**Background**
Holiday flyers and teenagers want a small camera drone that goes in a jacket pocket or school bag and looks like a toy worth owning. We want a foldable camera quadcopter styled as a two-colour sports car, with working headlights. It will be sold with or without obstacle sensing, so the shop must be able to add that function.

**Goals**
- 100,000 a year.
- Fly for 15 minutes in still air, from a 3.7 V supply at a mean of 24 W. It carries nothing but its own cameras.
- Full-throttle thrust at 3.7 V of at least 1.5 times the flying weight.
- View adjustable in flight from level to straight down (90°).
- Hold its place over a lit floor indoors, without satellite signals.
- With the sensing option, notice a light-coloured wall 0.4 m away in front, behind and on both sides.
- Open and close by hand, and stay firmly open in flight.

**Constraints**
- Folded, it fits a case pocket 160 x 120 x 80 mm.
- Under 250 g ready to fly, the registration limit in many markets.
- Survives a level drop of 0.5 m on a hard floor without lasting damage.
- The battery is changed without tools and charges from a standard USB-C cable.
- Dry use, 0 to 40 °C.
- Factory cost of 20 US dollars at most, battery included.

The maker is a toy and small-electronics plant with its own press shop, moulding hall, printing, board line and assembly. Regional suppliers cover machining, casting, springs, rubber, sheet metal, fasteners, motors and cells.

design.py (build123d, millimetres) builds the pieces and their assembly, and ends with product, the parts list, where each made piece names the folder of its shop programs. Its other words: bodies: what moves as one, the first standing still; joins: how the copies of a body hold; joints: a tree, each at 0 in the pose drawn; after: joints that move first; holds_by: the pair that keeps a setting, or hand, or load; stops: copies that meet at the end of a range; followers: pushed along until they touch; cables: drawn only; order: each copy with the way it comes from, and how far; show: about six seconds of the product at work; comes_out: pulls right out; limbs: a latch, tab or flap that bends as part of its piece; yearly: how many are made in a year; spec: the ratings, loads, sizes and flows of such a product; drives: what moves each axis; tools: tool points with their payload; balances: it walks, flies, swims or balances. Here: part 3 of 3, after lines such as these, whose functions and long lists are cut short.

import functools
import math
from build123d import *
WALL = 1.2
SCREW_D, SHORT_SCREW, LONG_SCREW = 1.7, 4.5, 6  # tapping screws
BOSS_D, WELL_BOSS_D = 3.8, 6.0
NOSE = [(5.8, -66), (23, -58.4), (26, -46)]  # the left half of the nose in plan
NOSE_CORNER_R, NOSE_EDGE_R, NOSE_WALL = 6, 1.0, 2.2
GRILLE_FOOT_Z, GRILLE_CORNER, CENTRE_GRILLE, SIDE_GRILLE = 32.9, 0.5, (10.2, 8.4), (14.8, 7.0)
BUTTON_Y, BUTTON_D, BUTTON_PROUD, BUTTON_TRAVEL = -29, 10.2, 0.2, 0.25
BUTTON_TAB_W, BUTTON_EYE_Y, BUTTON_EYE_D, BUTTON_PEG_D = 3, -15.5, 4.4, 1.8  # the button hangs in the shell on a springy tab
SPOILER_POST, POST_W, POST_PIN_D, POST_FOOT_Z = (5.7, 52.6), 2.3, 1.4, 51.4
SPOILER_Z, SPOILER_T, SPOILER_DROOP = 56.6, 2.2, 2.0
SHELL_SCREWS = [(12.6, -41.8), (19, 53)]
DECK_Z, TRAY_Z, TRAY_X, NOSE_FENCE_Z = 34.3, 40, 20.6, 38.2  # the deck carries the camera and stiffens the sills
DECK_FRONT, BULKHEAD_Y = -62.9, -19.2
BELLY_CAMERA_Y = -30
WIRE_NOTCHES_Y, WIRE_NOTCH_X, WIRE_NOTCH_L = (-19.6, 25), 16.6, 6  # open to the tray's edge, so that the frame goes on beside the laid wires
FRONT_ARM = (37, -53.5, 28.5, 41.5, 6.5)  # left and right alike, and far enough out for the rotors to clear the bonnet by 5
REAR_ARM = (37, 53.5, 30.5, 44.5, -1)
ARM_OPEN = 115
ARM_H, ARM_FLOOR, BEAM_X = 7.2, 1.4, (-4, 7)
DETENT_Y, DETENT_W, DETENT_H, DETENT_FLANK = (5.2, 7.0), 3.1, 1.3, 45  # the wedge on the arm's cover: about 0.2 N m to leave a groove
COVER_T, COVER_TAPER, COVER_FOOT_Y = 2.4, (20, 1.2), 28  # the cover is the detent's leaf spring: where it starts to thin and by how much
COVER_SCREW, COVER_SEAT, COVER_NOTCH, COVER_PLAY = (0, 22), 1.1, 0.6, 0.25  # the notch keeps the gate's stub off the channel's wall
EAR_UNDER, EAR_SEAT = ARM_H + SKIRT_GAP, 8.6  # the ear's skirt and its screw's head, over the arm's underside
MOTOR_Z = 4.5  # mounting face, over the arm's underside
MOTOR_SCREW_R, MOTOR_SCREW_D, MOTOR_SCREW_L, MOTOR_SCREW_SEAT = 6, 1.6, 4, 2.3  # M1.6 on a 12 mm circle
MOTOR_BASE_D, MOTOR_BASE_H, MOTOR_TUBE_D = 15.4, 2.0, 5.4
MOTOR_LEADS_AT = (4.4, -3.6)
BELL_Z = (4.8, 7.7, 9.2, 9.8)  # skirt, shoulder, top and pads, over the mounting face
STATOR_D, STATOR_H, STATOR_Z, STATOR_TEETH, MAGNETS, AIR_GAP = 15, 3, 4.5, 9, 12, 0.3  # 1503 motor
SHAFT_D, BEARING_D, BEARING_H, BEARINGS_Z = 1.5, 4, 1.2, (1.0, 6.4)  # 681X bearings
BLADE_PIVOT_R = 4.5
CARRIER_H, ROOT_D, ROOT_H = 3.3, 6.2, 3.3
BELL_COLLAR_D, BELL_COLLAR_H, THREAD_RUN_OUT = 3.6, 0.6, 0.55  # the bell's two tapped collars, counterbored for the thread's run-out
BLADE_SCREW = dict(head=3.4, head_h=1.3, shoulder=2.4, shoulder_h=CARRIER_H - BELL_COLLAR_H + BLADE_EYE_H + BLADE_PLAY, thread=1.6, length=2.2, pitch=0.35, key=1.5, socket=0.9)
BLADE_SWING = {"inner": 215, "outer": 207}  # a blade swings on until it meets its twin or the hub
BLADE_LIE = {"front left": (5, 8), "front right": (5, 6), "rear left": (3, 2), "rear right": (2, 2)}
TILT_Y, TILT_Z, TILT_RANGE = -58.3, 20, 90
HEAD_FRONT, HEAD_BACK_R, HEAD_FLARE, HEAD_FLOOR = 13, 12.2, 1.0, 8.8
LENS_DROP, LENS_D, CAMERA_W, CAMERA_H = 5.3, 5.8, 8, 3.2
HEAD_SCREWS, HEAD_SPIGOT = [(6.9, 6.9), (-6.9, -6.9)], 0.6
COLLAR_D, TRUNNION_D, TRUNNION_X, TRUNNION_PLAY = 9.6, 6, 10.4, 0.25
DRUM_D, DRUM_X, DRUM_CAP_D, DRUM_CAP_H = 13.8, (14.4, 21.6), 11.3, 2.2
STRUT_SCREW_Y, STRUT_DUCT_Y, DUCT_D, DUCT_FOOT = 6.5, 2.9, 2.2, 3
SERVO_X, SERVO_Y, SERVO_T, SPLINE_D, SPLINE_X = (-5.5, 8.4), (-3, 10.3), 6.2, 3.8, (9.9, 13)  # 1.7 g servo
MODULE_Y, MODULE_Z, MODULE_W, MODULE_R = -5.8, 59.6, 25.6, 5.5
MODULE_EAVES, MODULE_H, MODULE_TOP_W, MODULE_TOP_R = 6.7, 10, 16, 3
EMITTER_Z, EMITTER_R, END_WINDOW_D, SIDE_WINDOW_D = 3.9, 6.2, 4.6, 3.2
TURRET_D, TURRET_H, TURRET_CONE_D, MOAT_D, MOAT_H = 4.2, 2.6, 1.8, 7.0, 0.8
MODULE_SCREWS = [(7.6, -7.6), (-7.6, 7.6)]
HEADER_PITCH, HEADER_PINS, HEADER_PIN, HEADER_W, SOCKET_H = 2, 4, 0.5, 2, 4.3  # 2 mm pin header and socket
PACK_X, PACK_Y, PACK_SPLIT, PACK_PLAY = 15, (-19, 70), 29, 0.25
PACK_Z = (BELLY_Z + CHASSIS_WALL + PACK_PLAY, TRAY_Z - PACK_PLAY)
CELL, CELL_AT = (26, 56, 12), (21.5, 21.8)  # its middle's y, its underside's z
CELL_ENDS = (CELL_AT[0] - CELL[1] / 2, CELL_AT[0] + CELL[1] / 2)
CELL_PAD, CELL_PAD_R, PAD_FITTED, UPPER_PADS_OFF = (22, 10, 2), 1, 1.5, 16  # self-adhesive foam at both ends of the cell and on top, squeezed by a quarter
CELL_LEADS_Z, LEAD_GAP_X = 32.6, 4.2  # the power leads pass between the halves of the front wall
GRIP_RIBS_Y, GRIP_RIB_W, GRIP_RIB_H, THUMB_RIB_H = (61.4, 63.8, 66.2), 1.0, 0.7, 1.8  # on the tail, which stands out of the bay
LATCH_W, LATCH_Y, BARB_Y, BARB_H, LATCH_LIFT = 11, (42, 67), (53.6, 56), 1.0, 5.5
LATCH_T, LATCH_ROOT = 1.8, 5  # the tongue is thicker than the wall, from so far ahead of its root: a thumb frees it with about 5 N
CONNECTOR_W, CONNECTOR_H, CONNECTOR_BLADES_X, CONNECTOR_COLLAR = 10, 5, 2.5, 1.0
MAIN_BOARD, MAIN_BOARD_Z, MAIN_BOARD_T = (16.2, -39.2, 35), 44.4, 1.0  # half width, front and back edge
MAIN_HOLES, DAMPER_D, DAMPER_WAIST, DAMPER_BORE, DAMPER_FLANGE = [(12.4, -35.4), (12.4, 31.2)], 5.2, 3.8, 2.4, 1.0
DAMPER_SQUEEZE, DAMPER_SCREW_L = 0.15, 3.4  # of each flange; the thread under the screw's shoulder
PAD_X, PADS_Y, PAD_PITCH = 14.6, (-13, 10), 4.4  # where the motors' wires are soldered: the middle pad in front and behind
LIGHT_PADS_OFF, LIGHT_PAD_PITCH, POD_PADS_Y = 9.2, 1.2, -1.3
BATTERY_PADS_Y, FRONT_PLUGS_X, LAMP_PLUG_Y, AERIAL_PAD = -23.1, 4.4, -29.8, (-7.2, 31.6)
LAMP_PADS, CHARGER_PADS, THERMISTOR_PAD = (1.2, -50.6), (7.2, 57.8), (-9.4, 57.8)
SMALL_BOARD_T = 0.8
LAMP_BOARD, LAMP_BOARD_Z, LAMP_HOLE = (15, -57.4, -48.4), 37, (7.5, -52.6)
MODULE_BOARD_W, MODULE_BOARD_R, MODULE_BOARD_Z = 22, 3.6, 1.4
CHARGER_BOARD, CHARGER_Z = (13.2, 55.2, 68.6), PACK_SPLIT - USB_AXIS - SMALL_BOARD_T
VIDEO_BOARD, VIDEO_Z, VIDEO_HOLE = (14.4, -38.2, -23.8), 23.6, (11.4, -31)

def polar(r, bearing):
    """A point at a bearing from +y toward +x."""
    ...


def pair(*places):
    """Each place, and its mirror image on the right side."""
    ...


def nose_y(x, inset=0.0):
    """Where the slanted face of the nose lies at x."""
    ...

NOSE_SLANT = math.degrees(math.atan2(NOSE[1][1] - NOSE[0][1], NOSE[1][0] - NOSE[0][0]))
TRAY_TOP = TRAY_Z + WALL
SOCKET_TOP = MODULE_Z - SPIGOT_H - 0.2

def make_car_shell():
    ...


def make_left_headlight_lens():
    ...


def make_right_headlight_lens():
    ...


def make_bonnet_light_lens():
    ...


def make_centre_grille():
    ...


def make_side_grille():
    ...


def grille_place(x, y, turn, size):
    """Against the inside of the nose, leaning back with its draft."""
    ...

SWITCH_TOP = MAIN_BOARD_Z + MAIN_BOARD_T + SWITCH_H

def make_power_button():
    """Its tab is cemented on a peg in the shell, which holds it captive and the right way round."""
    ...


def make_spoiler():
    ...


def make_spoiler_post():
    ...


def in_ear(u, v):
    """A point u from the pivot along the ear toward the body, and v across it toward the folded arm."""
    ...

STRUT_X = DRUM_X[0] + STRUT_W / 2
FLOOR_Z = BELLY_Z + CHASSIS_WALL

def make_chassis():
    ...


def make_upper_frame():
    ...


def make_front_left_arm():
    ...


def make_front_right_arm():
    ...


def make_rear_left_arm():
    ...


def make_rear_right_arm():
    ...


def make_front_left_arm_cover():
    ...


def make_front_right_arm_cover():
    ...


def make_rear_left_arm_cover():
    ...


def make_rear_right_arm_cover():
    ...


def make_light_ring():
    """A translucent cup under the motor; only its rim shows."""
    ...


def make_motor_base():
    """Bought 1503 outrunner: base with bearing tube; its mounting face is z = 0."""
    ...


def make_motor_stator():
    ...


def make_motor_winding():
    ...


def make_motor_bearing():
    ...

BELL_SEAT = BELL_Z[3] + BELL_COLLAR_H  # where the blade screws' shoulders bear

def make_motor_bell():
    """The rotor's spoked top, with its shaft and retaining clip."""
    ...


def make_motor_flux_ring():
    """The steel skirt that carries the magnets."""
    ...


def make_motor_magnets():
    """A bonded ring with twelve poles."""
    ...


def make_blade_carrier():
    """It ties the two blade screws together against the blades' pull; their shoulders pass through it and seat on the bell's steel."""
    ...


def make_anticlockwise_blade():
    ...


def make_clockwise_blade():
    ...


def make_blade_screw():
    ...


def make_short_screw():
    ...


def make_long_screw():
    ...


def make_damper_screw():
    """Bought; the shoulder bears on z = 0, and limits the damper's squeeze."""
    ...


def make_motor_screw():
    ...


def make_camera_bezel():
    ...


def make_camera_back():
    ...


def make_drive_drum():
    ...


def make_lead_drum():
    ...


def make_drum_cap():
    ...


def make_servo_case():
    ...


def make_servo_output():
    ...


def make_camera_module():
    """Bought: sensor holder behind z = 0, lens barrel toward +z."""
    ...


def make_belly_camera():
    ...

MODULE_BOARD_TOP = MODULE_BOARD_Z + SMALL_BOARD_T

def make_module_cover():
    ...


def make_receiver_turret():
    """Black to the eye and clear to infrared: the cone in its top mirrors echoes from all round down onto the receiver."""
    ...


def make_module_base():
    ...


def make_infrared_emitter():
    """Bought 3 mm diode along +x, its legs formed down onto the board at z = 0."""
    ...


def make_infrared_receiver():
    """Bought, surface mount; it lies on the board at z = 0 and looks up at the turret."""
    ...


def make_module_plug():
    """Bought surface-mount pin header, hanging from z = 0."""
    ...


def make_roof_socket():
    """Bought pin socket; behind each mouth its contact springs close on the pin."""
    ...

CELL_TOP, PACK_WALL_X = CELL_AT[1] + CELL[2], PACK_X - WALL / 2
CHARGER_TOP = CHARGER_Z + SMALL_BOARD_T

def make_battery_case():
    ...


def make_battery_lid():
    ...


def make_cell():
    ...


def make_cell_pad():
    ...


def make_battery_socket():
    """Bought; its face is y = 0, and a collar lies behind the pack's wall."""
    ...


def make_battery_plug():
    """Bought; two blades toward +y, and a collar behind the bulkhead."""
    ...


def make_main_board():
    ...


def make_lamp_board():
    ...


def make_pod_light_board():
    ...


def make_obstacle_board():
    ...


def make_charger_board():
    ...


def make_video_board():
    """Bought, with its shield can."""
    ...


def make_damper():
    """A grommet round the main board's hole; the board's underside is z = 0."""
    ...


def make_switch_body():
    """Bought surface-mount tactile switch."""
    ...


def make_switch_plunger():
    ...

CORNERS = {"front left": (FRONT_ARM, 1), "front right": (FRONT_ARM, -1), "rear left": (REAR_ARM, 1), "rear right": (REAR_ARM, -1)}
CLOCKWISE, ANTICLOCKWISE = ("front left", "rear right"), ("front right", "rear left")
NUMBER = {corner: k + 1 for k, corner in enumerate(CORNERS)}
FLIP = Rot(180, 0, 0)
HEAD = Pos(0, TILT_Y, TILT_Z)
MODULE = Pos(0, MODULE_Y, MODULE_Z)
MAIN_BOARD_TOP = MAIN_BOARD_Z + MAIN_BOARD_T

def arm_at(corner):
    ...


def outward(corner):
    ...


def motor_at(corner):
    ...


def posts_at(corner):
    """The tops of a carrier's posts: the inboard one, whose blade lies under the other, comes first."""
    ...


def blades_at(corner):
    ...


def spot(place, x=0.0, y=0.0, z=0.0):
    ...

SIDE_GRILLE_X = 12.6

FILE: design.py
GRILLES = [grille_place(s * SIDE_GRILLE_X, nose_y(SIDE_GRILLE_X, NOSE_WALL), s * NOSE_SLANT, SIDE_GRILLE) for s in (1, -1)]
CELL_PADS = [
    *[Pos(0, y + way * PAD_FITTED, CELL_AT[1] + CELL_PAD[1] / 2 - 0.2) * Rot(way * 90, 0, 0) for y, way in zip(CELL_ENDS, (-1, 1))],
    *[Pos(0, CELL_AT[0] + way * UPPER_PADS_OFF, CELL_TOP + PAD_FITTED) * FLIP for way in (-1, 1)],
]
SHORT_SCREWS = {
    "cover": [arm_at(c) * Pos(outward(c) * COVER_SCREW[0], COVER_SCREW[1], ARM_FLOOR) * FLIP for c in CORNERS],
    "video": [Pos(x, y, VIDEO_Z + SMALL_BOARD_T) for x, y in pair(VIDEO_HOLE)],
    "lamp": [Pos(x, y, LAMP_BOARD_Z + SMALL_BOARD_T) for x, y in pair(LAMP_HOLE)],
}
LONG_SCREWS = {
    "ear": [arm_at(c) * Pos(0, 0, EAR_SEAT) for c in CORNERS],
    "shell": [Pos(x, y, TRAY_Z - WALL) * FLIP for x, y in pair(*SHELL_SCREWS)],
    "servo": [HEAD * Pos(DRUM_X[0] + WALL, 0, 0) * Rot(0, 90, 0)],
    "drum": [Pos(x, y, DECK_Z) for x, y in pair((STRUT_X, TILT_Y + STRUT_SCREW_Y))],
    "head": [HEAD * Pos(x, HEAD_SPIGOT + WALL, z) * Rot(-90, 0, 0) for x, z in HEAD_SCREWS],
    "module": [MODULE * Pos(x, y, 0) * FLIP for x, y in MODULE_SCREWS],
}

if __name__ == "__main__":
    light_ring, pod_board, carrier, blade_screw = make_light_ring(), make_pod_light_board(), make_blade_carrier(), make_blade_screw()
    base, stator, winding, bearing = make_motor_base(), make_motor_stator(), make_motor_winding(), make_motor_bearing()
    bell, flux_ring, magnets = make_motor_bell(), make_motor_flux_ring(), make_motor_magnets()
    clockwise, anticlockwise, side_grille, post = make_clockwise_blade(), make_anticlockwise_blade(), make_side_grille(), make_spoiler_post()
    short_screw, long_screw, motor_screw, damper_screw = make_short_screw(), make_long_screw(), make_motor_screw(), make_damper_screw()
    camera, drum_cap, damper, emitter, cell_pad = make_camera_module(), make_drum_cap(), make_damper(), make_infrared_emitter(), make_cell_pad()
    assembly = Compound(children=[
        Location() * make_chassis(),  # Chassis-1
        Location() * make_upper_frame(),  # Upper frame-1
        Location() * make_car_shell(),  # Car shell-1
        Location() * make_left_headlight_lens(),  # Left headlight lens-1
        Location() * make_right_headlight_lens(),  # Right headlight lens-1
        Location() * make_bonnet_light_lens(),  # Bonnet light lens-1
        grille_place(0, NOSE[0][1] + NOSE_WALL, 0, CENTRE_GRILLE) * make_centre_grille(),  # Centre grille-1
        *[place * side_grille for place in GRILLES],  # Side grille
        Location() * make_power_button(),  # Power button-1
        Pos(0, 0, SPOILER_Z) * make_spoiler(),  # Spoiler-1
        *[Pos(x, y, POST_FOOT_Z) * post for x, y in pair(SPOILER_POST)],  # Spoiler post
        arm_at("front left") * make_front_left_arm(),  # Front left arm-1
        arm_at("front right") * make_front_right_arm(),  # Front right arm-1
        arm_at("rear left") * make_rear_left_arm(),  # Rear left arm-1
        arm_at("rear right") * make_rear_right_arm(),  # Rear right arm-1
        arm_at("front left") * make_front_left_arm_cover(),  # Front left arm cover-1
        arm_at("front right") * make_front_right_arm_cover(),  # Front right arm cover-1
        arm_at("rear left") * make_rear_left_arm_cover(),  # Rear left arm cover-1
        arm_at("rear right") * make_rear_right_arm_cover(),  # Rear right arm cover-1
        *[motor_at(c) * Pos(0, 0, ARM_FLOOR - MOTOR_Z) * pod_board for c in CORNERS],  # Pod light board
        *[motor_at(c) * light_ring for c in CORNERS],  # Light ring
        *[motor_at(c) * base for c in CORNERS],  # Motor base
        *[motor_at(c) * stator for c in CORNERS],  # Motor stator
        *[motor_at(c) * winding for c in CORNERS],  # Motor winding
        *[motor_at(c) * Pos(0, 0, z) * bearing for c in CORNERS for z in BEARINGS_Z],  # Motor bearing
        *[motor_at(c) * bell for c in CORNERS],  # Motor bell
        *[motor_at(c) * flux_ring for c in CORNERS],  # Motor flux ring
        *[motor_at(c) * magnets for c in CORNERS],  # Motor magnet ring
        *[motor_at(c) * Pos(0, s * MOTOR_SCREW_R, MOTOR_SCREW_SEAT - MOTOR_Z) * FLIP * motor_screw for c in CORNERS for s in (1, -1)],  # Motor screw with locking patch
        *[motor_at(c) * Pos(0, 0, BELL_Z[3]) * carrier for c in CORNERS],  # Propeller hub
        *[place * clockwise for c in CLOCKWISE for place in blades_at(c)],  # Clockwise propeller blade
        *[place * anticlockwise for c in ANTICLOCKWISE for place in blades_at(c)],  # Anticlockwise propeller blade
        *[place * Pos(0, 0, BELL_COLLAR_H - CARRIER_H) * blade_screw for c in CORNERS for place in posts_at(c)],  # Thread-locked blade screw
        HEAD * make_camera_bezel(),  # Camera bezel-1
        HEAD * make_camera_back(),  # Camera back-1
        HEAD * Pos(0, -HEAD_FLOOR, -LENS_DROP) * Rot(90, 0, 0) * camera,  # Camera module-1
        Pos(0, BELLY_CAMERA_Y, FLOOR_Z) * FLIP * make_belly_camera(),  # Belly camera-1
        HEAD * make_servo_case(),  # Tilt servo case-1
        HEAD * make_servo_output(),  # Tilt servo output-1
        HEAD * make_drive_drum(),  # Drive drum-1
        HEAD * make_lead_drum(),  # Lead drum-1
        *[HEAD * Pos(s * (DRUM_X[1] - DRUM_CAP_H), 0, 0) * Rot(0, s * 90, 0) * drum_cap for s in (1, -1)],  # Drum cap
        MODULE * make_module_cover(),  # Obstacle module cover-1
        MODULE * Pos(0, 0, MODULE_H - MOAT_H) * make_receiver_turret(),  # Receiver turret-1
        MODULE * make_module_base(),  # Obstacle module base-1
        MODULE * Pos(0, 0, MODULE_BOARD_Z) * make_obstacle_board(),  # Obstacle board-1
        *[MODULE * Rot(0, 0, 90 * k) * Pos(EMITTER_R, 0, MODULE_BOARD_TOP) * emitter for k in range(4)],  # Infrared emitter
        MODULE * Pos(0, 0, MODULE_BOARD_TOP) * make_infrared_receiver(),  # Infrared receiver-1
        MODULE * Pos(0, 0, MODULE_BOARD_Z) * make_module_plug(),  # Module plug-1
        Pos(0, MODULE_Y, SOCKET_TOP) * make_roof_socket(),  # Roof socket-1
        Pos(0, 0, MAIN_BOARD_Z) * make_main_board(),  # Flight controller board-1

        *[Pos(x, y, MAIN_BOARD_Z) * damper for x, y in pair(*MAIN_HOLES)],  # Board damper
        *[Pos(x, y, MAIN_BOARD_Z - DAMPER_FLANGE + DAMPER_SQUEEZE) * damper_screw for x, y in pair(*MAIN_HOLES)],  # Damper screw
        Pos(0, BUTTON_Y, MAIN_BOARD_TOP) * make_switch_body(),  # Power switch body-1
        Pos(0, BUTTON_Y, MAIN_BOARD_TOP) * make_switch_plunger(),  # Power switch plunger-1
        Pos(0, 0, LAMP_BOARD_Z) * make_lamp_board(),  # Headlight board-1
        Pos(0, 0, VIDEO_Z) * make_video_board(),  # Video board-1
        Pos(0, BULKHEAD_Y, PACK_SPLIT) * make_battery_plug(),  # Battery plug-1
        Location() * make_battery_case(),  # Battery case-1
        Location() * make_battery_lid(),  # Battery lid-1
        Pos(0, *CELL_AT) * make_cell(),  # Battery cell-1
        *[place * cell_pad for place in CELL_PADS],  # Cell pad
        Pos(0, PACK_Y[0], PACK_SPLIT) * make_battery_socket(),  # Battery socket-1
        Pos(0, 0, CHARGER_Z) * make_charger_board(),  # Charger board-1
        *[place * short_screw for places in SHORT_SCREWS.values() for place in places],  # Short screw
        *[place * long_screw for places in LONG_SCREWS.values() for place in places],  # Long screw
    ])


# ================================================================ the product
UP, DOWN, AHEAD, BEHIND = [0, 0, 1], [0, 0, -1], [0, -1, 0], [0, 1, 0]
YELLOW, BLACK = "#fbc800 plastic", "#1c1c1e plastic"
MOTOR = "brushless outrunner motor 1503, 4500 KV, 0.2 ohm, 3.7 V, 6 A, shaft 1.5"
SERVO = "micro servo 1.7 g with potentiometer, plastic gears 200:1, 3.7 V, 0.015 N m"
BLADE_SCREWS, MOTOR_SCREWS = "Thread-locked blade screw", "Motor screw with locking patch"
SWITCH = "tactile switch 6 x 6 x 4.3, surface mount, 1.6 N"


def made(name, material, finish, **more):
    return {name: {"folder": name.lower().replace(" ", "_"), "material": material, "finish": finish, **more}}


def bought(name, what, material, finish, grams, **more):
    return {name: {"bought": what, "material": material, "finish": finish, "grams": grams, **more}}


def m16(male, start, end):
    return {"male": male, "d": 1.6, "pitch": 0.35, "from": start, "to": end}


def screws(use):
    """The copies of the tapping screws of one use."""
    for name, table in (("Short screw", SHORT_SCREWS), ("Long screw", LONG_SCREWS)):
        uses = [u for u, places in table.items() for _ in places]
        if use in table:
            return [f"{name}-{k + 1}" for k, u in enumerate(uses) if u == use]


def twins(name, n):
    return [f"{name}-{2 * n - 1}", f"{name}-{2 * n}"]


def arm_copy(corner, piece=""):
    return f"{corner.capitalize()} arm{piece}-1"


def blade_copies(corner):
    name, corners = ("Clockwise", CLOCKWISE) if corner in CLOCKWISE else ("Anticlockwise", ANTICLOCKWISE)
    return twins(f"{name} propeller blade", corners.index(corner) + 1)


def motor_copies(n):
    """The fixed parts and the turning parts."""
    return [f"Motor base-{n}", f"Motor stator-{n}", f"Motor winding-{n}", *twins("Motor bearing", n)], [f"Motor bell-{n}", f"Motor flux ring-{n}", f"Motor magnet ring-{n}"]


def blade_turn(corner, which, angle):
    """Degrees about its joint's axis from the folded blade to one at an angle to the arm; it flies at 90."""
    return angle - blade_way(corner, which) * BLADE_LIE[corner][which == "outer"]


def blade_way(corner, which):
    return outward(corner) * (1 if which == "outer" else -1)


def put(copies, way=None, travel=15):
    return {"put": [copies] if isinstance(copies, str) else copies, **({"from": way, "travel": travel} if way else {})}


def cable(d, finish, *points):
    """points: (body, place) or (body, place, direction); a direction that is left out lies midway between the way from the point before and the way to the next."""
    places = [Vector(*p[1]) for p in points]
    ways = [Vector(*p[2]) if len(p) > 2 else (places[k] - places[max(k - 1, 0)]).normalized() + (places[min(k + 1, len(places) - 1)] - places[k]).normalized()
            if 0 < k < len(points) - 1 else places[min(k + 1, len(places) - 1)] - places[max(k - 1, 0)] for k, p in enumerate(points)]
    return {"d": d, "finish": finish, "through": [[p[0], [round(v, 2) for v in at], [round(v, 3) for v in way.normalized()]] for p, at, way in zip(points, places, ways)]}


def on(body, *places):
    return [(body, place) for place in places]


def light_pads_y(arm):
    return PADS_Y[1] + LIGHT_PADS_OFF if arm is REAR_ARM else PADS_Y[0] - LIGHT_PADS_OFF


SLACK_TURN = [(60, 3.1), (100, 3.8), (140, 5.4), (180, 7.2)]  # bearing and height


def arm_cables(corner):
    """Three motor wires and the pod light's three-core ribbon: along the channel, through the ear, behind the fence and up through the tray's notch to their pads.

    They rise in half a turn round the knuckle's hub; opening the arm unwinds it, so they are longest as drawn.
    """
    (arm, side), body = CORNERS[corner], f"{corner} arm"
    local = lambda x, y, z: spot(arm_at(corner), outward(corner) * x, y, z)
    length, inward = arm[3], 1 if arm is FRONT_ARM else -1
    notch_y, (lead_x, lead_y) = WIRE_NOTCHES_Y[arm is REAR_ARM], MOTOR_LEADS_AT
    cables = []
    for k, finish in enumerate(("red plastic", "black plastic", "yellow plastic", "white plastic")):
        motor, file, tier, lane = k < 3, k % 2, k // 2, 1.2 * (k - 1.5)
        x, z, r, fence_x = 3.1 + 1.05 * file, 3.1 + 1.05 * tier, 5 + 1.1 * file, 18 + 1.2 * file
        start = ([(lead_x + 1.05 * (k - 1), length + lead_y + 1.2, MOTOR_Z + STATOR_Z - 1), (lead_x + 1.05 * (k - 1), length + lead_y + 0.3, MOTOR_Z - 0.4)] if motor else
                 [(0, length + POD_PADS_Y, ARM_FLOOR + SMALL_BOARD_T + 0.4), (3.2, length - 3, 2.8)])
        pod = [(x + 0.5, length + lead_y - 2.6, 1.95 + 0.9 * tier), (x + 0.4, length - 11, z - 0.8)]
        knuckle = [(x + 0.1, COVER_SCREW[1] + 2, z), (x, 15, z), (x, 8, z), (x, 5, z), *[(*polar(r, bearing), high + 1.05 * tier) for bearing, high in SLACK_TURN]]
        ear = [(*in_ear(1, -r), 8.4 + tier), (*in_ear(6, 0.6 - r), 8.6 + tier), (*in_ear(12, lane - 1.6), 9), (*in_ear(18.5, lane + 0.5), TRAY_Z - 4 - arm[2])]
        y, pad = notch_y + inward * (0.6 - 1.2 * tier), PADS_Y[arm is REAR_ARM] + inward * (1 - k) * PAD_PITCH if motor else light_pads_y(arm)
        rise = [(side * fence_x, notch_y - inward * 6, 35.6 + 1.2 * tier), (side * fence_x, y, TRAY_TOP - 0.6), (side * fence_x, (2 * y + pad) / 3, MAIN_BOARD_TOP + 0.4),
                (side * (PAD_X + 1.6), pad - 0.2 * (pad - y), MAIN_BOARD_TOP + 2.4), (side * PAD_X, pad, MAIN_BOARD_TOP + 0.2)]
        cables.append(cable(1.0 if motor else 0.6, finish, *on(body, *[local(*p) for p in start + pod + knuckle]), *on("frame", *[local(*p) for p in ear], *rise)))
    return cables


def nose_cable(d, finish, lane, tier, start, *onward):
    """From the camera head along the tilt axis, up the lead drum's strut and back over the chassis's nose; lane and tier: its place in the bundle."""
    x, y = tier - STRUT_X, TILT_Y + STRUT_DUCT_Y + lane
    return cable(d, finish, *on("camera head", *[spot(HEAD, *p) for p in start], spot(HEAD, -TRUNNION_X, lane, tier)),
                 *on("frame", spot(HEAD, -DRUM_X[0] - 0.6, lane, tier), spot(HEAD, x - 0.7, 1.2 + lane, 2.2 + tier)), ("frame", (x, y, TILT_Z + 6.5), UP), ("frame", (x, y, DECK_Z), UP),
                 *on("frame", (x + 2.6 - 2 * lane, y + 0.8, 36.1), (-11.6 - lane + 2 * tier, -48.4, 35.8), *onward))


PLUG_Z = MAIN_BOARD_TOP + 1.5  # the mouths of the board's 1 mm plugs
PLUG_BACK = BULKHEAD_Y - 3.6
FOUR_WIRES = {"black plastic": -1.5, "red plastic": -0.5, "white plastic": 0.5, "yellow plastic": 1.5}  # across a 1 mm plug
PAD_COPIES = [f"Cell pad-{k + 1}" for k in range(len(CELL_PADS))]
BUTTON_ROOT, BUTTON_PUSH = [0, BUTTON_EYE_Y - BUTTON_EYE_D / 2 - 0.3, 54.5], 1.65  # where the tab bends, and how far
OPEN_ARMS = {f"{c} fold": ARM_OPEN for c in CORNERS}
OPEN_BLADES = {f"{c} {w} blade": blade_turn(c, w, 90) for c in CORNERS for w in ("inner", "outer")}

product = {
    "name": "Folding camera quadcopter drone with a sports-car shell",
    "yearly": 100000,
    "pieces": {
        **made("Chassis", "ABS", BLACK), **made("Upper frame", "ABS", YELLOW), **made("Car shell", "ABS", YELLOW),
        **made("Left headlight lens", "PC", "white plastic"), **made("Right headlight lens", "PC", "white plastic"), **made("Bonnet light lens", "PC", "white plastic"),
        **made("Centre grille", "aluminium 5052-H32", "aluminium"), **made("Side grille", "aluminium 5052-H32", "aluminium"),
        **made("Power button", "ABS", YELLOW), **made("Spoiler", "ABS", YELLOW), **made("Spoiler post", "ABS", BLACK),
        **{k: v for c in CORNERS for piece, material in (("arm", "PC-ABS"), ("arm cover", "acetal (POM)")) for k, v in made(f"{c.capitalize()} {piece}", material, BLACK).items()},
        **made("Light ring", "PC", "#4a4a50 plastic"), **made("Propeller hub", "PA6-GF30", BLACK),
        **made("Clockwise propeller blade", "PA6-GF30", "#333336 plastic"), **made("Anticlockwise propeller blade", "PA6-GF30", "#333336 plastic"),
        **made(BLADE_SCREWS, "bolt steel 23MnB4", "nickel", folder="blade_screw", threads=[m16(True, [0, 0, -THREAD_RUN_OUT], [0, 0, -BLADE_SCREW["length"]])]),
        **made("Camera bezel", "ABS", BLACK), **made("Camera back", "ABS", BLACK), **made("Drive drum", "ABS", BLACK), **made("Lead drum", "ABS", BLACK), **made("Drum cap", "ABS", BLACK),
        **made("Obstacle module cover", "ABS", "#2c2c2f plastic"), **made("Obstacle module base", "ABS", BLACK), **made("Receiver turret", "PC", BLACK),
        **made("Battery case", "ABS", BLACK), **made("Battery lid", "ABS", BLACK), **made("Cell pad", "foam", "black foam"), **made("Board damper", "silicone", "grey rubber"),
        **{k: v for board in ("Flight controller", "Headlight", "Pod light", "Charger") for k, v in made(f"{board} board", "FR4", "green").items()}, **made("Obstacle board", "FR4", "black"),
        **bought("Motor base", MOTOR, "aluminium 6061", "aluminium", 0.8, threads=[m16(False, [0, s * MOTOR_SCREW_R, 0], [0, s * MOTOR_SCREW_R, MOTOR_BASE_H]) for s in (1, -1)]),
        **bought("Motor stator", MOTOR, "electrical steel", "blackened steel", 1.7), **bought("Motor winding", MOTOR, "copper", "copper", 1.0),
        **bought("Motor bearing", MOTOR, "bearing steel", "steel", 0.08), **bought("Motor magnet ring", MOTOR, "bonded neodymium", "dark grey plastic", 1.1),
        **bought("Motor flux ring", MOTOR, "steel", "#e3c41e paint", 1.1),
        **bought("Motor bell", MOTOR, "steel", "chrome", 1.7, threads=[m16(False, [x, 0, BELL_SEAT - THREAD_RUN_OUT], [x, 0, BELL_Z[2] - 1]) for x, _ in pair((BLADE_PIVOT_R, 0))]),
        **bought("Tilt servo case", SERVO, "PC", "blue plastic", 1.65), **bought("Tilt servo output", SERVO, "acetal", "white plastic", 0.05),
        **bought("Camera module", "camera module 1080p, 8 x 8, with lens and round four-core lead, 3.3 V", "plastic and glass", "#26262c plastic", 0.6),
        **bought("Belly camera", "optical flow camera module VGA, 8 x 8, with lens and ribbon, 2.8 V", "plastic and glass", "#26262c plastic", 0.5),
        **bought("Video board", "WiFi video module 2.4 GHz for two cameras, 3.7 V 1 W", "FR4", "blue plastic", 2.0),
        **bought("Infrared emitter", "infrared LED 3 mm, 940 nm, 1.5 V, 100 mA, 200 mA in pulses, 0.03 W mean", "epoxy", "#3a4660 plastic", 0.08),
        **bought("Infrared receiver", "infrared receiver 940 nm, 3 V, 7.5 x 5 x 4, surface mount, sorted to at least 2.25 times the type's least sensitivity", "epoxy", "#1c1c1e plastic", 0.2),
        **bought("Module plug", "pin header 1x4, 2 mm pitch, surface mount, long pins", "PBT and brass", "black plastic", 0.12),
        **bought("Roof socket", "pin socket 1x4, 2 mm pitch, with lead", "PBT and brass", "black plastic", 0.1),
        **bought("Power switch body", SWITCH, "PA6", "black plastic", 0.25), **bought("Power switch plunger", SWITCH, "acetal", "grey plastic", 0.025),
        **bought("Battery cell", "lithium polymer pouch cell 122656, 3.7 V, 1.8 Ah, 25C, with protection board and thermistor", "foil pouch, lithium polymer", "silver foil", 35),
        **bought("Battery socket", "battery blade socket with flared slots, 2 poles, 20 A", "PA6 and brass", "black plastic", 0.7),
        **bought("Battery plug", "battery blade plug with pointed blades, 2 poles, 20 A", "PA6 and brass", "brass", 0.6),
        **bought("Damper screw", "shoulder tapping screw for grommets, 1.7 x 3.4, shoulder 2.4 x 2.7, washer head", "steel", "blackened steel", 0.28,
                 threads=[{"male": True, "d": SCREW_D, "pitch": -0.6, "from": [0, 0, 0], "to": [0, 0, -DAMPER_SCREW_L]}]),
        MOTOR_SCREWS: {"bought": f"ISO7045 M{MOTOR_SCREW_D}x{MOTOR_SCREW_L}"},
        "Short screw": {"bought": f"TAPPING {SCREW_D}x{SHORT_SCREW}", "finish": "blackened steel"},
        "Long screw": {"bought": f"TAPPING {SCREW_D}x{LONG_SCREW}", "finish": "blackened steel"},
    },
    "bodies": {
        "frame": ["Chassis-1"],
        **{f"{c} arm": [arm_copy(c), arm_copy(c, " cover"), f"Pod light board-{n}", f"Light ring-{n}", *motor_copies(n)[0], *twins(MOTOR_SCREWS, n), screws("cover")[n - 1]] for c, n in NUMBER.items()},
        **{f"{c} rotor": [*motor_copies(n)[1], f"Propeller hub-{n}", *twins(BLADE_SCREWS, n)] for c, n in NUMBER.items()},
        **{f"{c} {w} blade": [copy] for c in CORNERS for w, copy in zip(("inner", "outer"), blade_copies(c))},
        "camera head": ["Camera bezel-1", "Camera back-1", "Camera module-1", "Tilt servo case-1", *screws("head")],
        "plunger": ["Power switch plunger-1"],
        "battery": ["Battery case-1", "Battery lid-1", "Battery cell-1", *PAD_COPIES, "Battery socket-1", "Charger board-1"],
    },
    "joins": [
        *[[copy, "Car shell-1", "glue"] for copy in ("Left headlight lens-1", "Right headlight lens-1", "Bonnet light lens-1", "Centre grille-1", *twins("Side grille", 1), *twins("Spoiler post", 1), "Roof socket-1", "Power button-1")],
        *[[copy, "Spoiler-1", "glue"] for copy in twins("Spoiler post", 1)],
        *[[f"Pod light board-{n}", arm_copy(c), "glue"] for c, n in NUMBER.items()],
        ["Camera module-1", "Camera bezel-1", "glue"], ["Belly camera-1", "Chassis-1", "glue"], ["Tilt servo case-1", "Camera back-1", "glue"],
        ["Drum cap-1", "Drive drum-1", "glue"], ["Drum cap-2", "Lead drum-1", "glue"],
        ["Obstacle module base-1", "Car shell-1", "snap"], ["Receiver turret-1", "Obstacle module cover-1", "glue"], ["Module plug-1", "Obstacle board-1", "solder"],
        *[[f"Infrared emitter-{k + 1}", "Obstacle board-1", "solder"] for k in range(4)], ["Infrared receiver-1", "Obstacle board-1", "solder"],
        ["Power switch body-1", "Flight controller board-1", "solder"],
        ["Battery lid-1", "Battery case-1", "glue"], *[[copy, "Battery cell-1", "glue"] for copy in PAD_COPIES],  # solvent cement on the seam and pegs; the pads are self-adhesive
    ],
    "joints": [
        *[{"name": f"{c} fold", "type": "hinge", "on": "frame", "moves": f"{c} arm", "at": spot(arm_at(c), z=ARM_H / 2), "axis": [0, 0, -outward(c)], "range": [0, ARM_OPEN],
           "holds_by": [f"{c} detent", "Chassis-1"]} for c in CORNERS],
        *[{"name": f"{c} rotor", "type": "hinge", "on": f"{c} arm", "moves": f"{c} rotor", "at": spot(motor_at(c), z=STATOR_Z), "axis": DOWN if c in CLOCKWISE else UP,
           "after": OPEN_ARMS} for c in CORNERS],
        # A blade swings freely, and spinning holds it out; folded, it can close a few degrees more than its range says
        *[{"name": f"{c} {w} blade", "type": "hinge", "on": f"{c} rotor", "moves": f"{c} {w} blade", "at": spot(place, z=1), "axis": [0, 0, blade_way(c, w)], "range": [0, blade_turn(c, w, BLADE_SWING[w])],
           "holds_by": "load", "after": OPEN_ARMS} for c in CORNERS for w, place in zip(("inner", "outer"), posts_at(c))],
        {"name": "camera tilt", "type": "hinge", "on": "frame", "moves": "camera head", "at": spot(HEAD), "axis": [1, 0, 0], "range": [0, TILT_RANGE]},
        {"name": "power switch", "type": "slide", "on": "frame", "moves": "plunger", "at": [0, BUTTON_Y, SWITCH_TOP], "axis": DOWN, "range": [0, BUTTON_TRAVEL],
         "holds_by": ["Power switch plunger-1", "Power switch body-1"]},
        {"name": "battery", "type": "slide", "on": "frame", "moves": "battery", "at": [0, PACK_Y[1], PACK_SPLIT], "axis": BEHIND, "range": [0, PACK_Y[1] - PACK_Y[0]],
         "comes_out": True, "after": {"battery latch": LATCH_LIFT}, "holds_by": ["Battery case-1", "Chassis-1"]},
    ],
    "limbs": [
        *[{"name": f"{c} detent", "of": arm_copy(c, " cover"), "box": [[-BEAM_X[1], 0, -DETENT_H - 0.5], [BEAM_X[1], COVER_SCREW[1] - BOSS_D / 2 - 0.5, ARM_H + 0.5]],
           "at": spot(arm_at(c), 0, COVER_SCREW[1] - BOSS_D / 2 - 0.5, ARM_H - COVER_T / 2), "axis": [round(v, 4) for v in -arm_at(c).x_axis.direction], "range": [-0.5, 5.6]} for c in CORNERS],
        {"name": "battery latch", "of": "Battery case-1", "box": [[-LATCH_W / 2 - 0.3, LATCH_Y[0], PACK_Z[0] - THUMB_RIB_H - 0.2], [LATCH_W / 2 + 0.3, LATCH_Y[1] + 0.3, CHARGER_Z - 1]],
         "at": [0, LATCH_Y[0], PACK_Z[0] + LATCH_T / 2], "axis": [1, 0, 0], "range": [0, LATCH_LIFT]},
        {"name": "power button", "of": "Power button-1", "box": [[-BUTTON_D, BUTTON_Y - BUTTON_D, SWITCH_TOP - 1], [BUTTON_D, BUTTON_ROOT[1], MODULE_Z]],
         "at": BUTTON_ROOT, "axis": [1, 0, 0], "range": [0, BUTTON_PUSH]},
    ],
    "followers": [{"joint": f"{c} detent", "between": [f"{c} detent", "Chassis-1"], "toward": -1} for c in CORNERS]
                 + [{"joint": "power switch", "between": ["Power switch plunger-1", "power button"], "toward": -1}],
    "stops": [
        *[{"joint": f"{c} fold", "at": at, "between": [arm_copy(c), "Upper frame-1" if "rear" in c else "Chassis-1"]} for c in CORNERS for at in (0, ARM_OPEN)],
        {"joint": "power switch", "at": BUTTON_TRAVEL, "between": ["Power switch plunger-1", "Power switch body-1"]},
        {"joint": "battery", "at": 0, "between": ["Battery case-1", "Chassis-1"]},
    ],
    "drives": [
        *[{"joint": f"{c} rotor", "by": [f"Motor stator-{n}", f"Motor bell-{n}"], "rated": 0.006, "peak": 0.012, "speed": 72000} for c, n in NUMBER.items()],
        {"joint": "camera tilt", "by": ["Tilt servo case-1", "Tilt servo output-1"], "rated": 0.005, "peak": 0.015, "speed": 90},
    ],
    "tools": [{"on": "Camera module-1", "at": spot(HEAD, 0, -HEAD_FLOOR - 1.5, -LENS_DROP), "payload_kg": 0}],
    "balances": True,
    # Flight: 0.47 N a rotor in hover, at 8,350 rpm, 4 mN m and 2.2 A in the winding. Each motor's circuit has 0.38 ohm: winding 0.2, leads 0.025, two switches 0.05, shunt 0.005,
    #   and the pack's 0.025 shared by four. Full throttle gives 11,750 rpm, 4.1 A and twice the weight on a full cell; 10,700 rpm and 1.65 times at 3.7 V.
    # Rails. VBAT: the cell, 3.7 V, 6 A in hover and 17 A at full throttle, through its protection board and the blade socket and plug to the flight controller's underside (AWG 18).
    #   It feeds four three-phase bridges (each starts softly, and limits itself to 6 A by its shunt; three AWG 24 wires in thin FEP to each motor)
    #   and, through the power switch's latch and a 1.5 A resettable fuse, VSW.
    # VSW: 3.7 V, 1 A: tilt servo (front right plug), video board (front left plug; both cameras hang on it), headlight board (side plug),
    #   obstacle module (rear plug, roof socket; it makes its own 3.0 V) and the four pod lights (solder pads); it also enables the regulator.
    #   The module's four emitters hang on VSW too: a transistor each flashes them in turn with 120 to 170 mA, 7 mA in the mean.
    # +3V0, from VBAT: 0.1 A: processor, inertial sensor, barometer and radio. USB: 5 V, 0.5 A into the pack's charger.
    # The bridges lose 1.1 W in hover, 20 K of rise, and 3.8 W in a burst of full throttle; a thermistor over them lets the processor cut back at 80 C.
    # There is no stop button: the handset or the processor stops the bridges, and the pack pulls out.
    "cables": [
        *[c for corner in CORNERS for c in arm_cables(corner)],
        *[c for s, finish in ((1, "red rubber"), (-1, "black rubber")) for x in [s * CONNECTOR_BLADES_X] for c in (
            cable(1.8, finish, ("frame", (x, PLUG_BACK, PACK_SPLIT), AHEAD), ("frame", (x, PLUG_BACK - 5, PACK_SPLIT + 5), UP), ("frame", (x, BATTERY_PADS_Y, MAIN_BOARD_Z), UP)),
            cable(1.8, finish, ("battery", (x, CELL_ENDS[0], CELL_LEADS_Z), AHEAD), ("battery", (x, PACK_Y[0] + 7, PACK_SPLIT + 1.5), AHEAD)),
            cable(0.7, finish, ("battery", (s * CHARGER_PADS[0], CELL_ENDS[1], CELL_LEADS_Z), BEHIND), ("battery", (s * CHARGER_PADS[0], CHARGER_PADS[1], CHARGER_TOP), DOWN)))],
        cable(0.5, "white rubber", ("battery", (THERMISTOR_PAD[0], CELL_ENDS[1], CELL_LEADS_Z), BEHIND), ("battery", (*THERMISTOR_PAD, CHARGER_TOP), DOWN)),
        *[nose_cable(0.5, finish, lane, tier, [(SERVO_X[0], lane, tier)], (pin - 5.5, -44.6, 37), (pin - 5, -43, 43.5), (pin - FRONT_PLUGS_X, MAIN_BOARD[1], PLUG_Z))
          for finish, lane, tier, pin in (("brown plastic", 0.55, -0.3, -1), ("red plastic", 0.45, 0.45, 0), ("orange plastic", -0.3, 0.55, 1))],
        nose_cable(1.0, "black plastic", -0.35, -0.35, [(-CAMERA_W / 2, -6.6, -4), (-7.4, -3, -1.6)], (-6.5, -44.4, 35.6), (-5, -41.4, 32), (-5, -39.5, 28), (-5, VIDEO_BOARD[1] + 2, VIDEO_Z + SMALL_BOARD_T)),
        cable(0.5, "brown plastic", *on("frame", (0, BELLY_CAMERA_Y - CAMERA_W / 2, FLOOR_Z + 2.7), (0, -38.5, 21.6), (0, -40, 23.8), (0, -38.4, 25.6), (0, VIDEO_BOARD[1] + 2, VIDEO_Z + SMALL_BOARD_T))),
        *[cable(0.6, finish, *on("frame", (x, VIDEO_BOARD[1] + 2, VIDEO_Z + SMALL_BOARD_T), (x, -40, 31), (x, -43, 43.5), (x, MAIN_BOARD[1], PLUG_Z)))
          for finish, pin in FOUR_WIRES.items() for x in [FRONT_PLUGS_X + pin]],
        *[cable(0.6, finish, *on("frame", (x, LAMP_PADS[1], LAMP_BOARD_Z + SMALL_BOARD_T), (x, -46.6, 42.4), (6 + pin, -40.4, 46.6), (13, -37.4 - pin, 48), (18.6 + pin, -33, 47.4)),
                ("frame", (MAIN_BOARD[0], LAMP_PLUG_Y + pin, PLUG_Z), (-1, 0, 0)))
          for x, pin, finish in ((LAMP_PADS[0], 0.5, "red plastic"), (-LAMP_PADS[0], -0.5, "black plastic"))],
        *[cable(0.6, finish, ("frame", (-pin * HEADER_PITCH, MODULE_Y, SOCKET_TOP - SOCKET_H), DOWN),
                *on("frame", (-1.6 * pin, MODULE_Y + 3, 49.4), (-pin, 12, 51.4), (-pin, MAIN_BOARD[2] + 1, 52), (-pin, MAIN_BOARD[2] + 4.4, 49.6)), ("frame", (-pin, MAIN_BOARD[2], PLUG_Z), AHEAD))
          for finish, pin in FOUR_WIRES.items()],
        cable(0.6, "grey plastic", *on("frame", (*AERIAL_PAD, MAIN_BOARD_TOP + 0.2), (AERIAL_PAD[0], 36, MAIN_BOARD_TOP + 0.4), (AERIAL_PAD[0], 45, TRAY_TOP + 0.8), (AERIAL_PAD[0], 59, TRAY_TOP + 0.3))),
    ],
    # The camera's leads, with their plugs on, slip through the lead drum's slit and the deck's keyhole, so the camera goes on and comes off as one unit.
    # The arms' wires are laid behind the fences and left standing; the frame's notches pass them, and they are soldered from above once the flight controller is screwed down.
    # The hinges are greased, and the blade screws go in with a drop of thread lock.
    "order": [
        put("Chassis-1"),
        {"group": "camera", "steps": [
            put("Camera bezel-1"), put("Camera module-1", BEHIND), put(["Tilt servo case-1", "Tilt servo output-1"], BEHIND), put("Camera back-1", BEHIND), put(screws("head"), BEHIND),
            put("Drive drum-1", [1, 0, 0]), put(screws("servo"), [1, 0, 0]), put("Lead drum-1", [-1, 0, 0]), put("Drum cap-1", [1, 0, 0]), put("Drum cap-2", [-1, 0, 0])]},
        put("@camera", DOWN, 35), put(screws("drum"), UP),
        put("Belly camera-1", UP, 30), put(["Video board-1", "Battery plug-1", "Headlight board-1"], UP, 25), put([*screws("video"), *screws("lamp")], UP, 25),
        *[step for c, n in NUMBER.items() for step in (
            {"group": f"{c} arm", "steps": [
                put(arm_copy(c)), put(f"Pod light board-{n}", UP), put(f"Light ring-{n}", UP), put([*motor_copies(n)[0], *motor_copies(n)[1]], UP),
                put(twins(MOTOR_SCREWS, n), DOWN, 35), put(arm_copy(c, " cover"), UP), put(screws("cover")[n - 1], DOWN)]},
            put(f"@{c} arm", UP, 50))],
        put("Upper frame-1", UP, 25), put(screws("ear"), UP),
        {"group": "flight controller", "steps": [put("Flight controller board-1"), put(["Power switch body-1", "Power switch plunger-1"], UP), put([f"Board damper-{k + 1}" for k in range(4)], UP)]},
        put("@flight controller", UP), put([f"Damper screw-{k + 1}" for k in range(4)], UP),
        {"group": "shell", "steps": [
            put("Car shell-1"), put(["Centre grille-1", *twins("Side grille", 1)], [0, 1, -1], 18), put(["Left headlight lens-1", "Right headlight lens-1", "Bonnet light lens-1", "Roof socket-1", "Power button-1"], DOWN, 28),
            put(twins("Spoiler post", 1), UP), put("Spoiler-1", UP)]},
        put("@shell", UP, 35), put(screws("shell"), DOWN, 45),
        put([f"Propeller hub-{n}" for n in NUMBER.values()], UP, 25), *[put([blade_copies(c)[k] for c in CORNERS], UP, 25) for k in (0, 1)],
        put([copy for n in NUMBER.values() for copy in twins(BLADE_SCREWS, n)], UP),
        {"group": "cell", "steps": [put("Battery cell-1"), put(PAD_COPIES[0], AHEAD), put(PAD_COPIES[1], BEHIND), put(PAD_COPIES[2:], UP)]},
        {"group": "battery pack", "steps": [put("Battery case-1"), put("@cell", UP), put(["Battery socket-1", "Charger board-1"], UP), put("Battery lid-1", UP, 20)]},
        put("@battery pack", BEHIND, 95),
        {"group": "obstacle module", "steps": [
            put("Obstacle board-1"), put(["Infrared receiver-1", *[f"Infrared emitter-{k + 1}" for k in range(4)]], UP), put("Module plug-1", DOWN), put("Obstacle module cover-1", UP), put("Receiver turret-1", UP),
            put("Obstacle module base-1", DOWN), put(screws("module"), DOWN)]},
        put("@obstacle module", UP),
    ],
    "show": [
        {"move": {name: angle for name, angle in OPEN_ARMS.items() if "front" in name}, "seconds": 1},
        {"move": {name: angle for name, angle in OPEN_ARMS.items() if "rear" in name}, "seconds": 1},
        {"move": OPEN_BLADES, "seconds": 0.7},
        {"move": {"power button": BUTTON_PUSH}, "seconds": 0.15},
        {"move": {"power button": 0}, "light": True, "seconds": 0.15},
        {"move": {**{f"{c} rotor": 1440 for c in CORNERS}, "camera tilt": TILT_RANGE}, "seconds": 2, "steady": True},
        {"move": {**{f"{c} rotor": 2520 for c in CORNERS}, "camera tilt": 0}, "seconds": 1.5, "steady": True},
    ],
    "spec": {"grams": 170, "volts": 3.7, "watts": 24, "run_hours": 0.25},
}
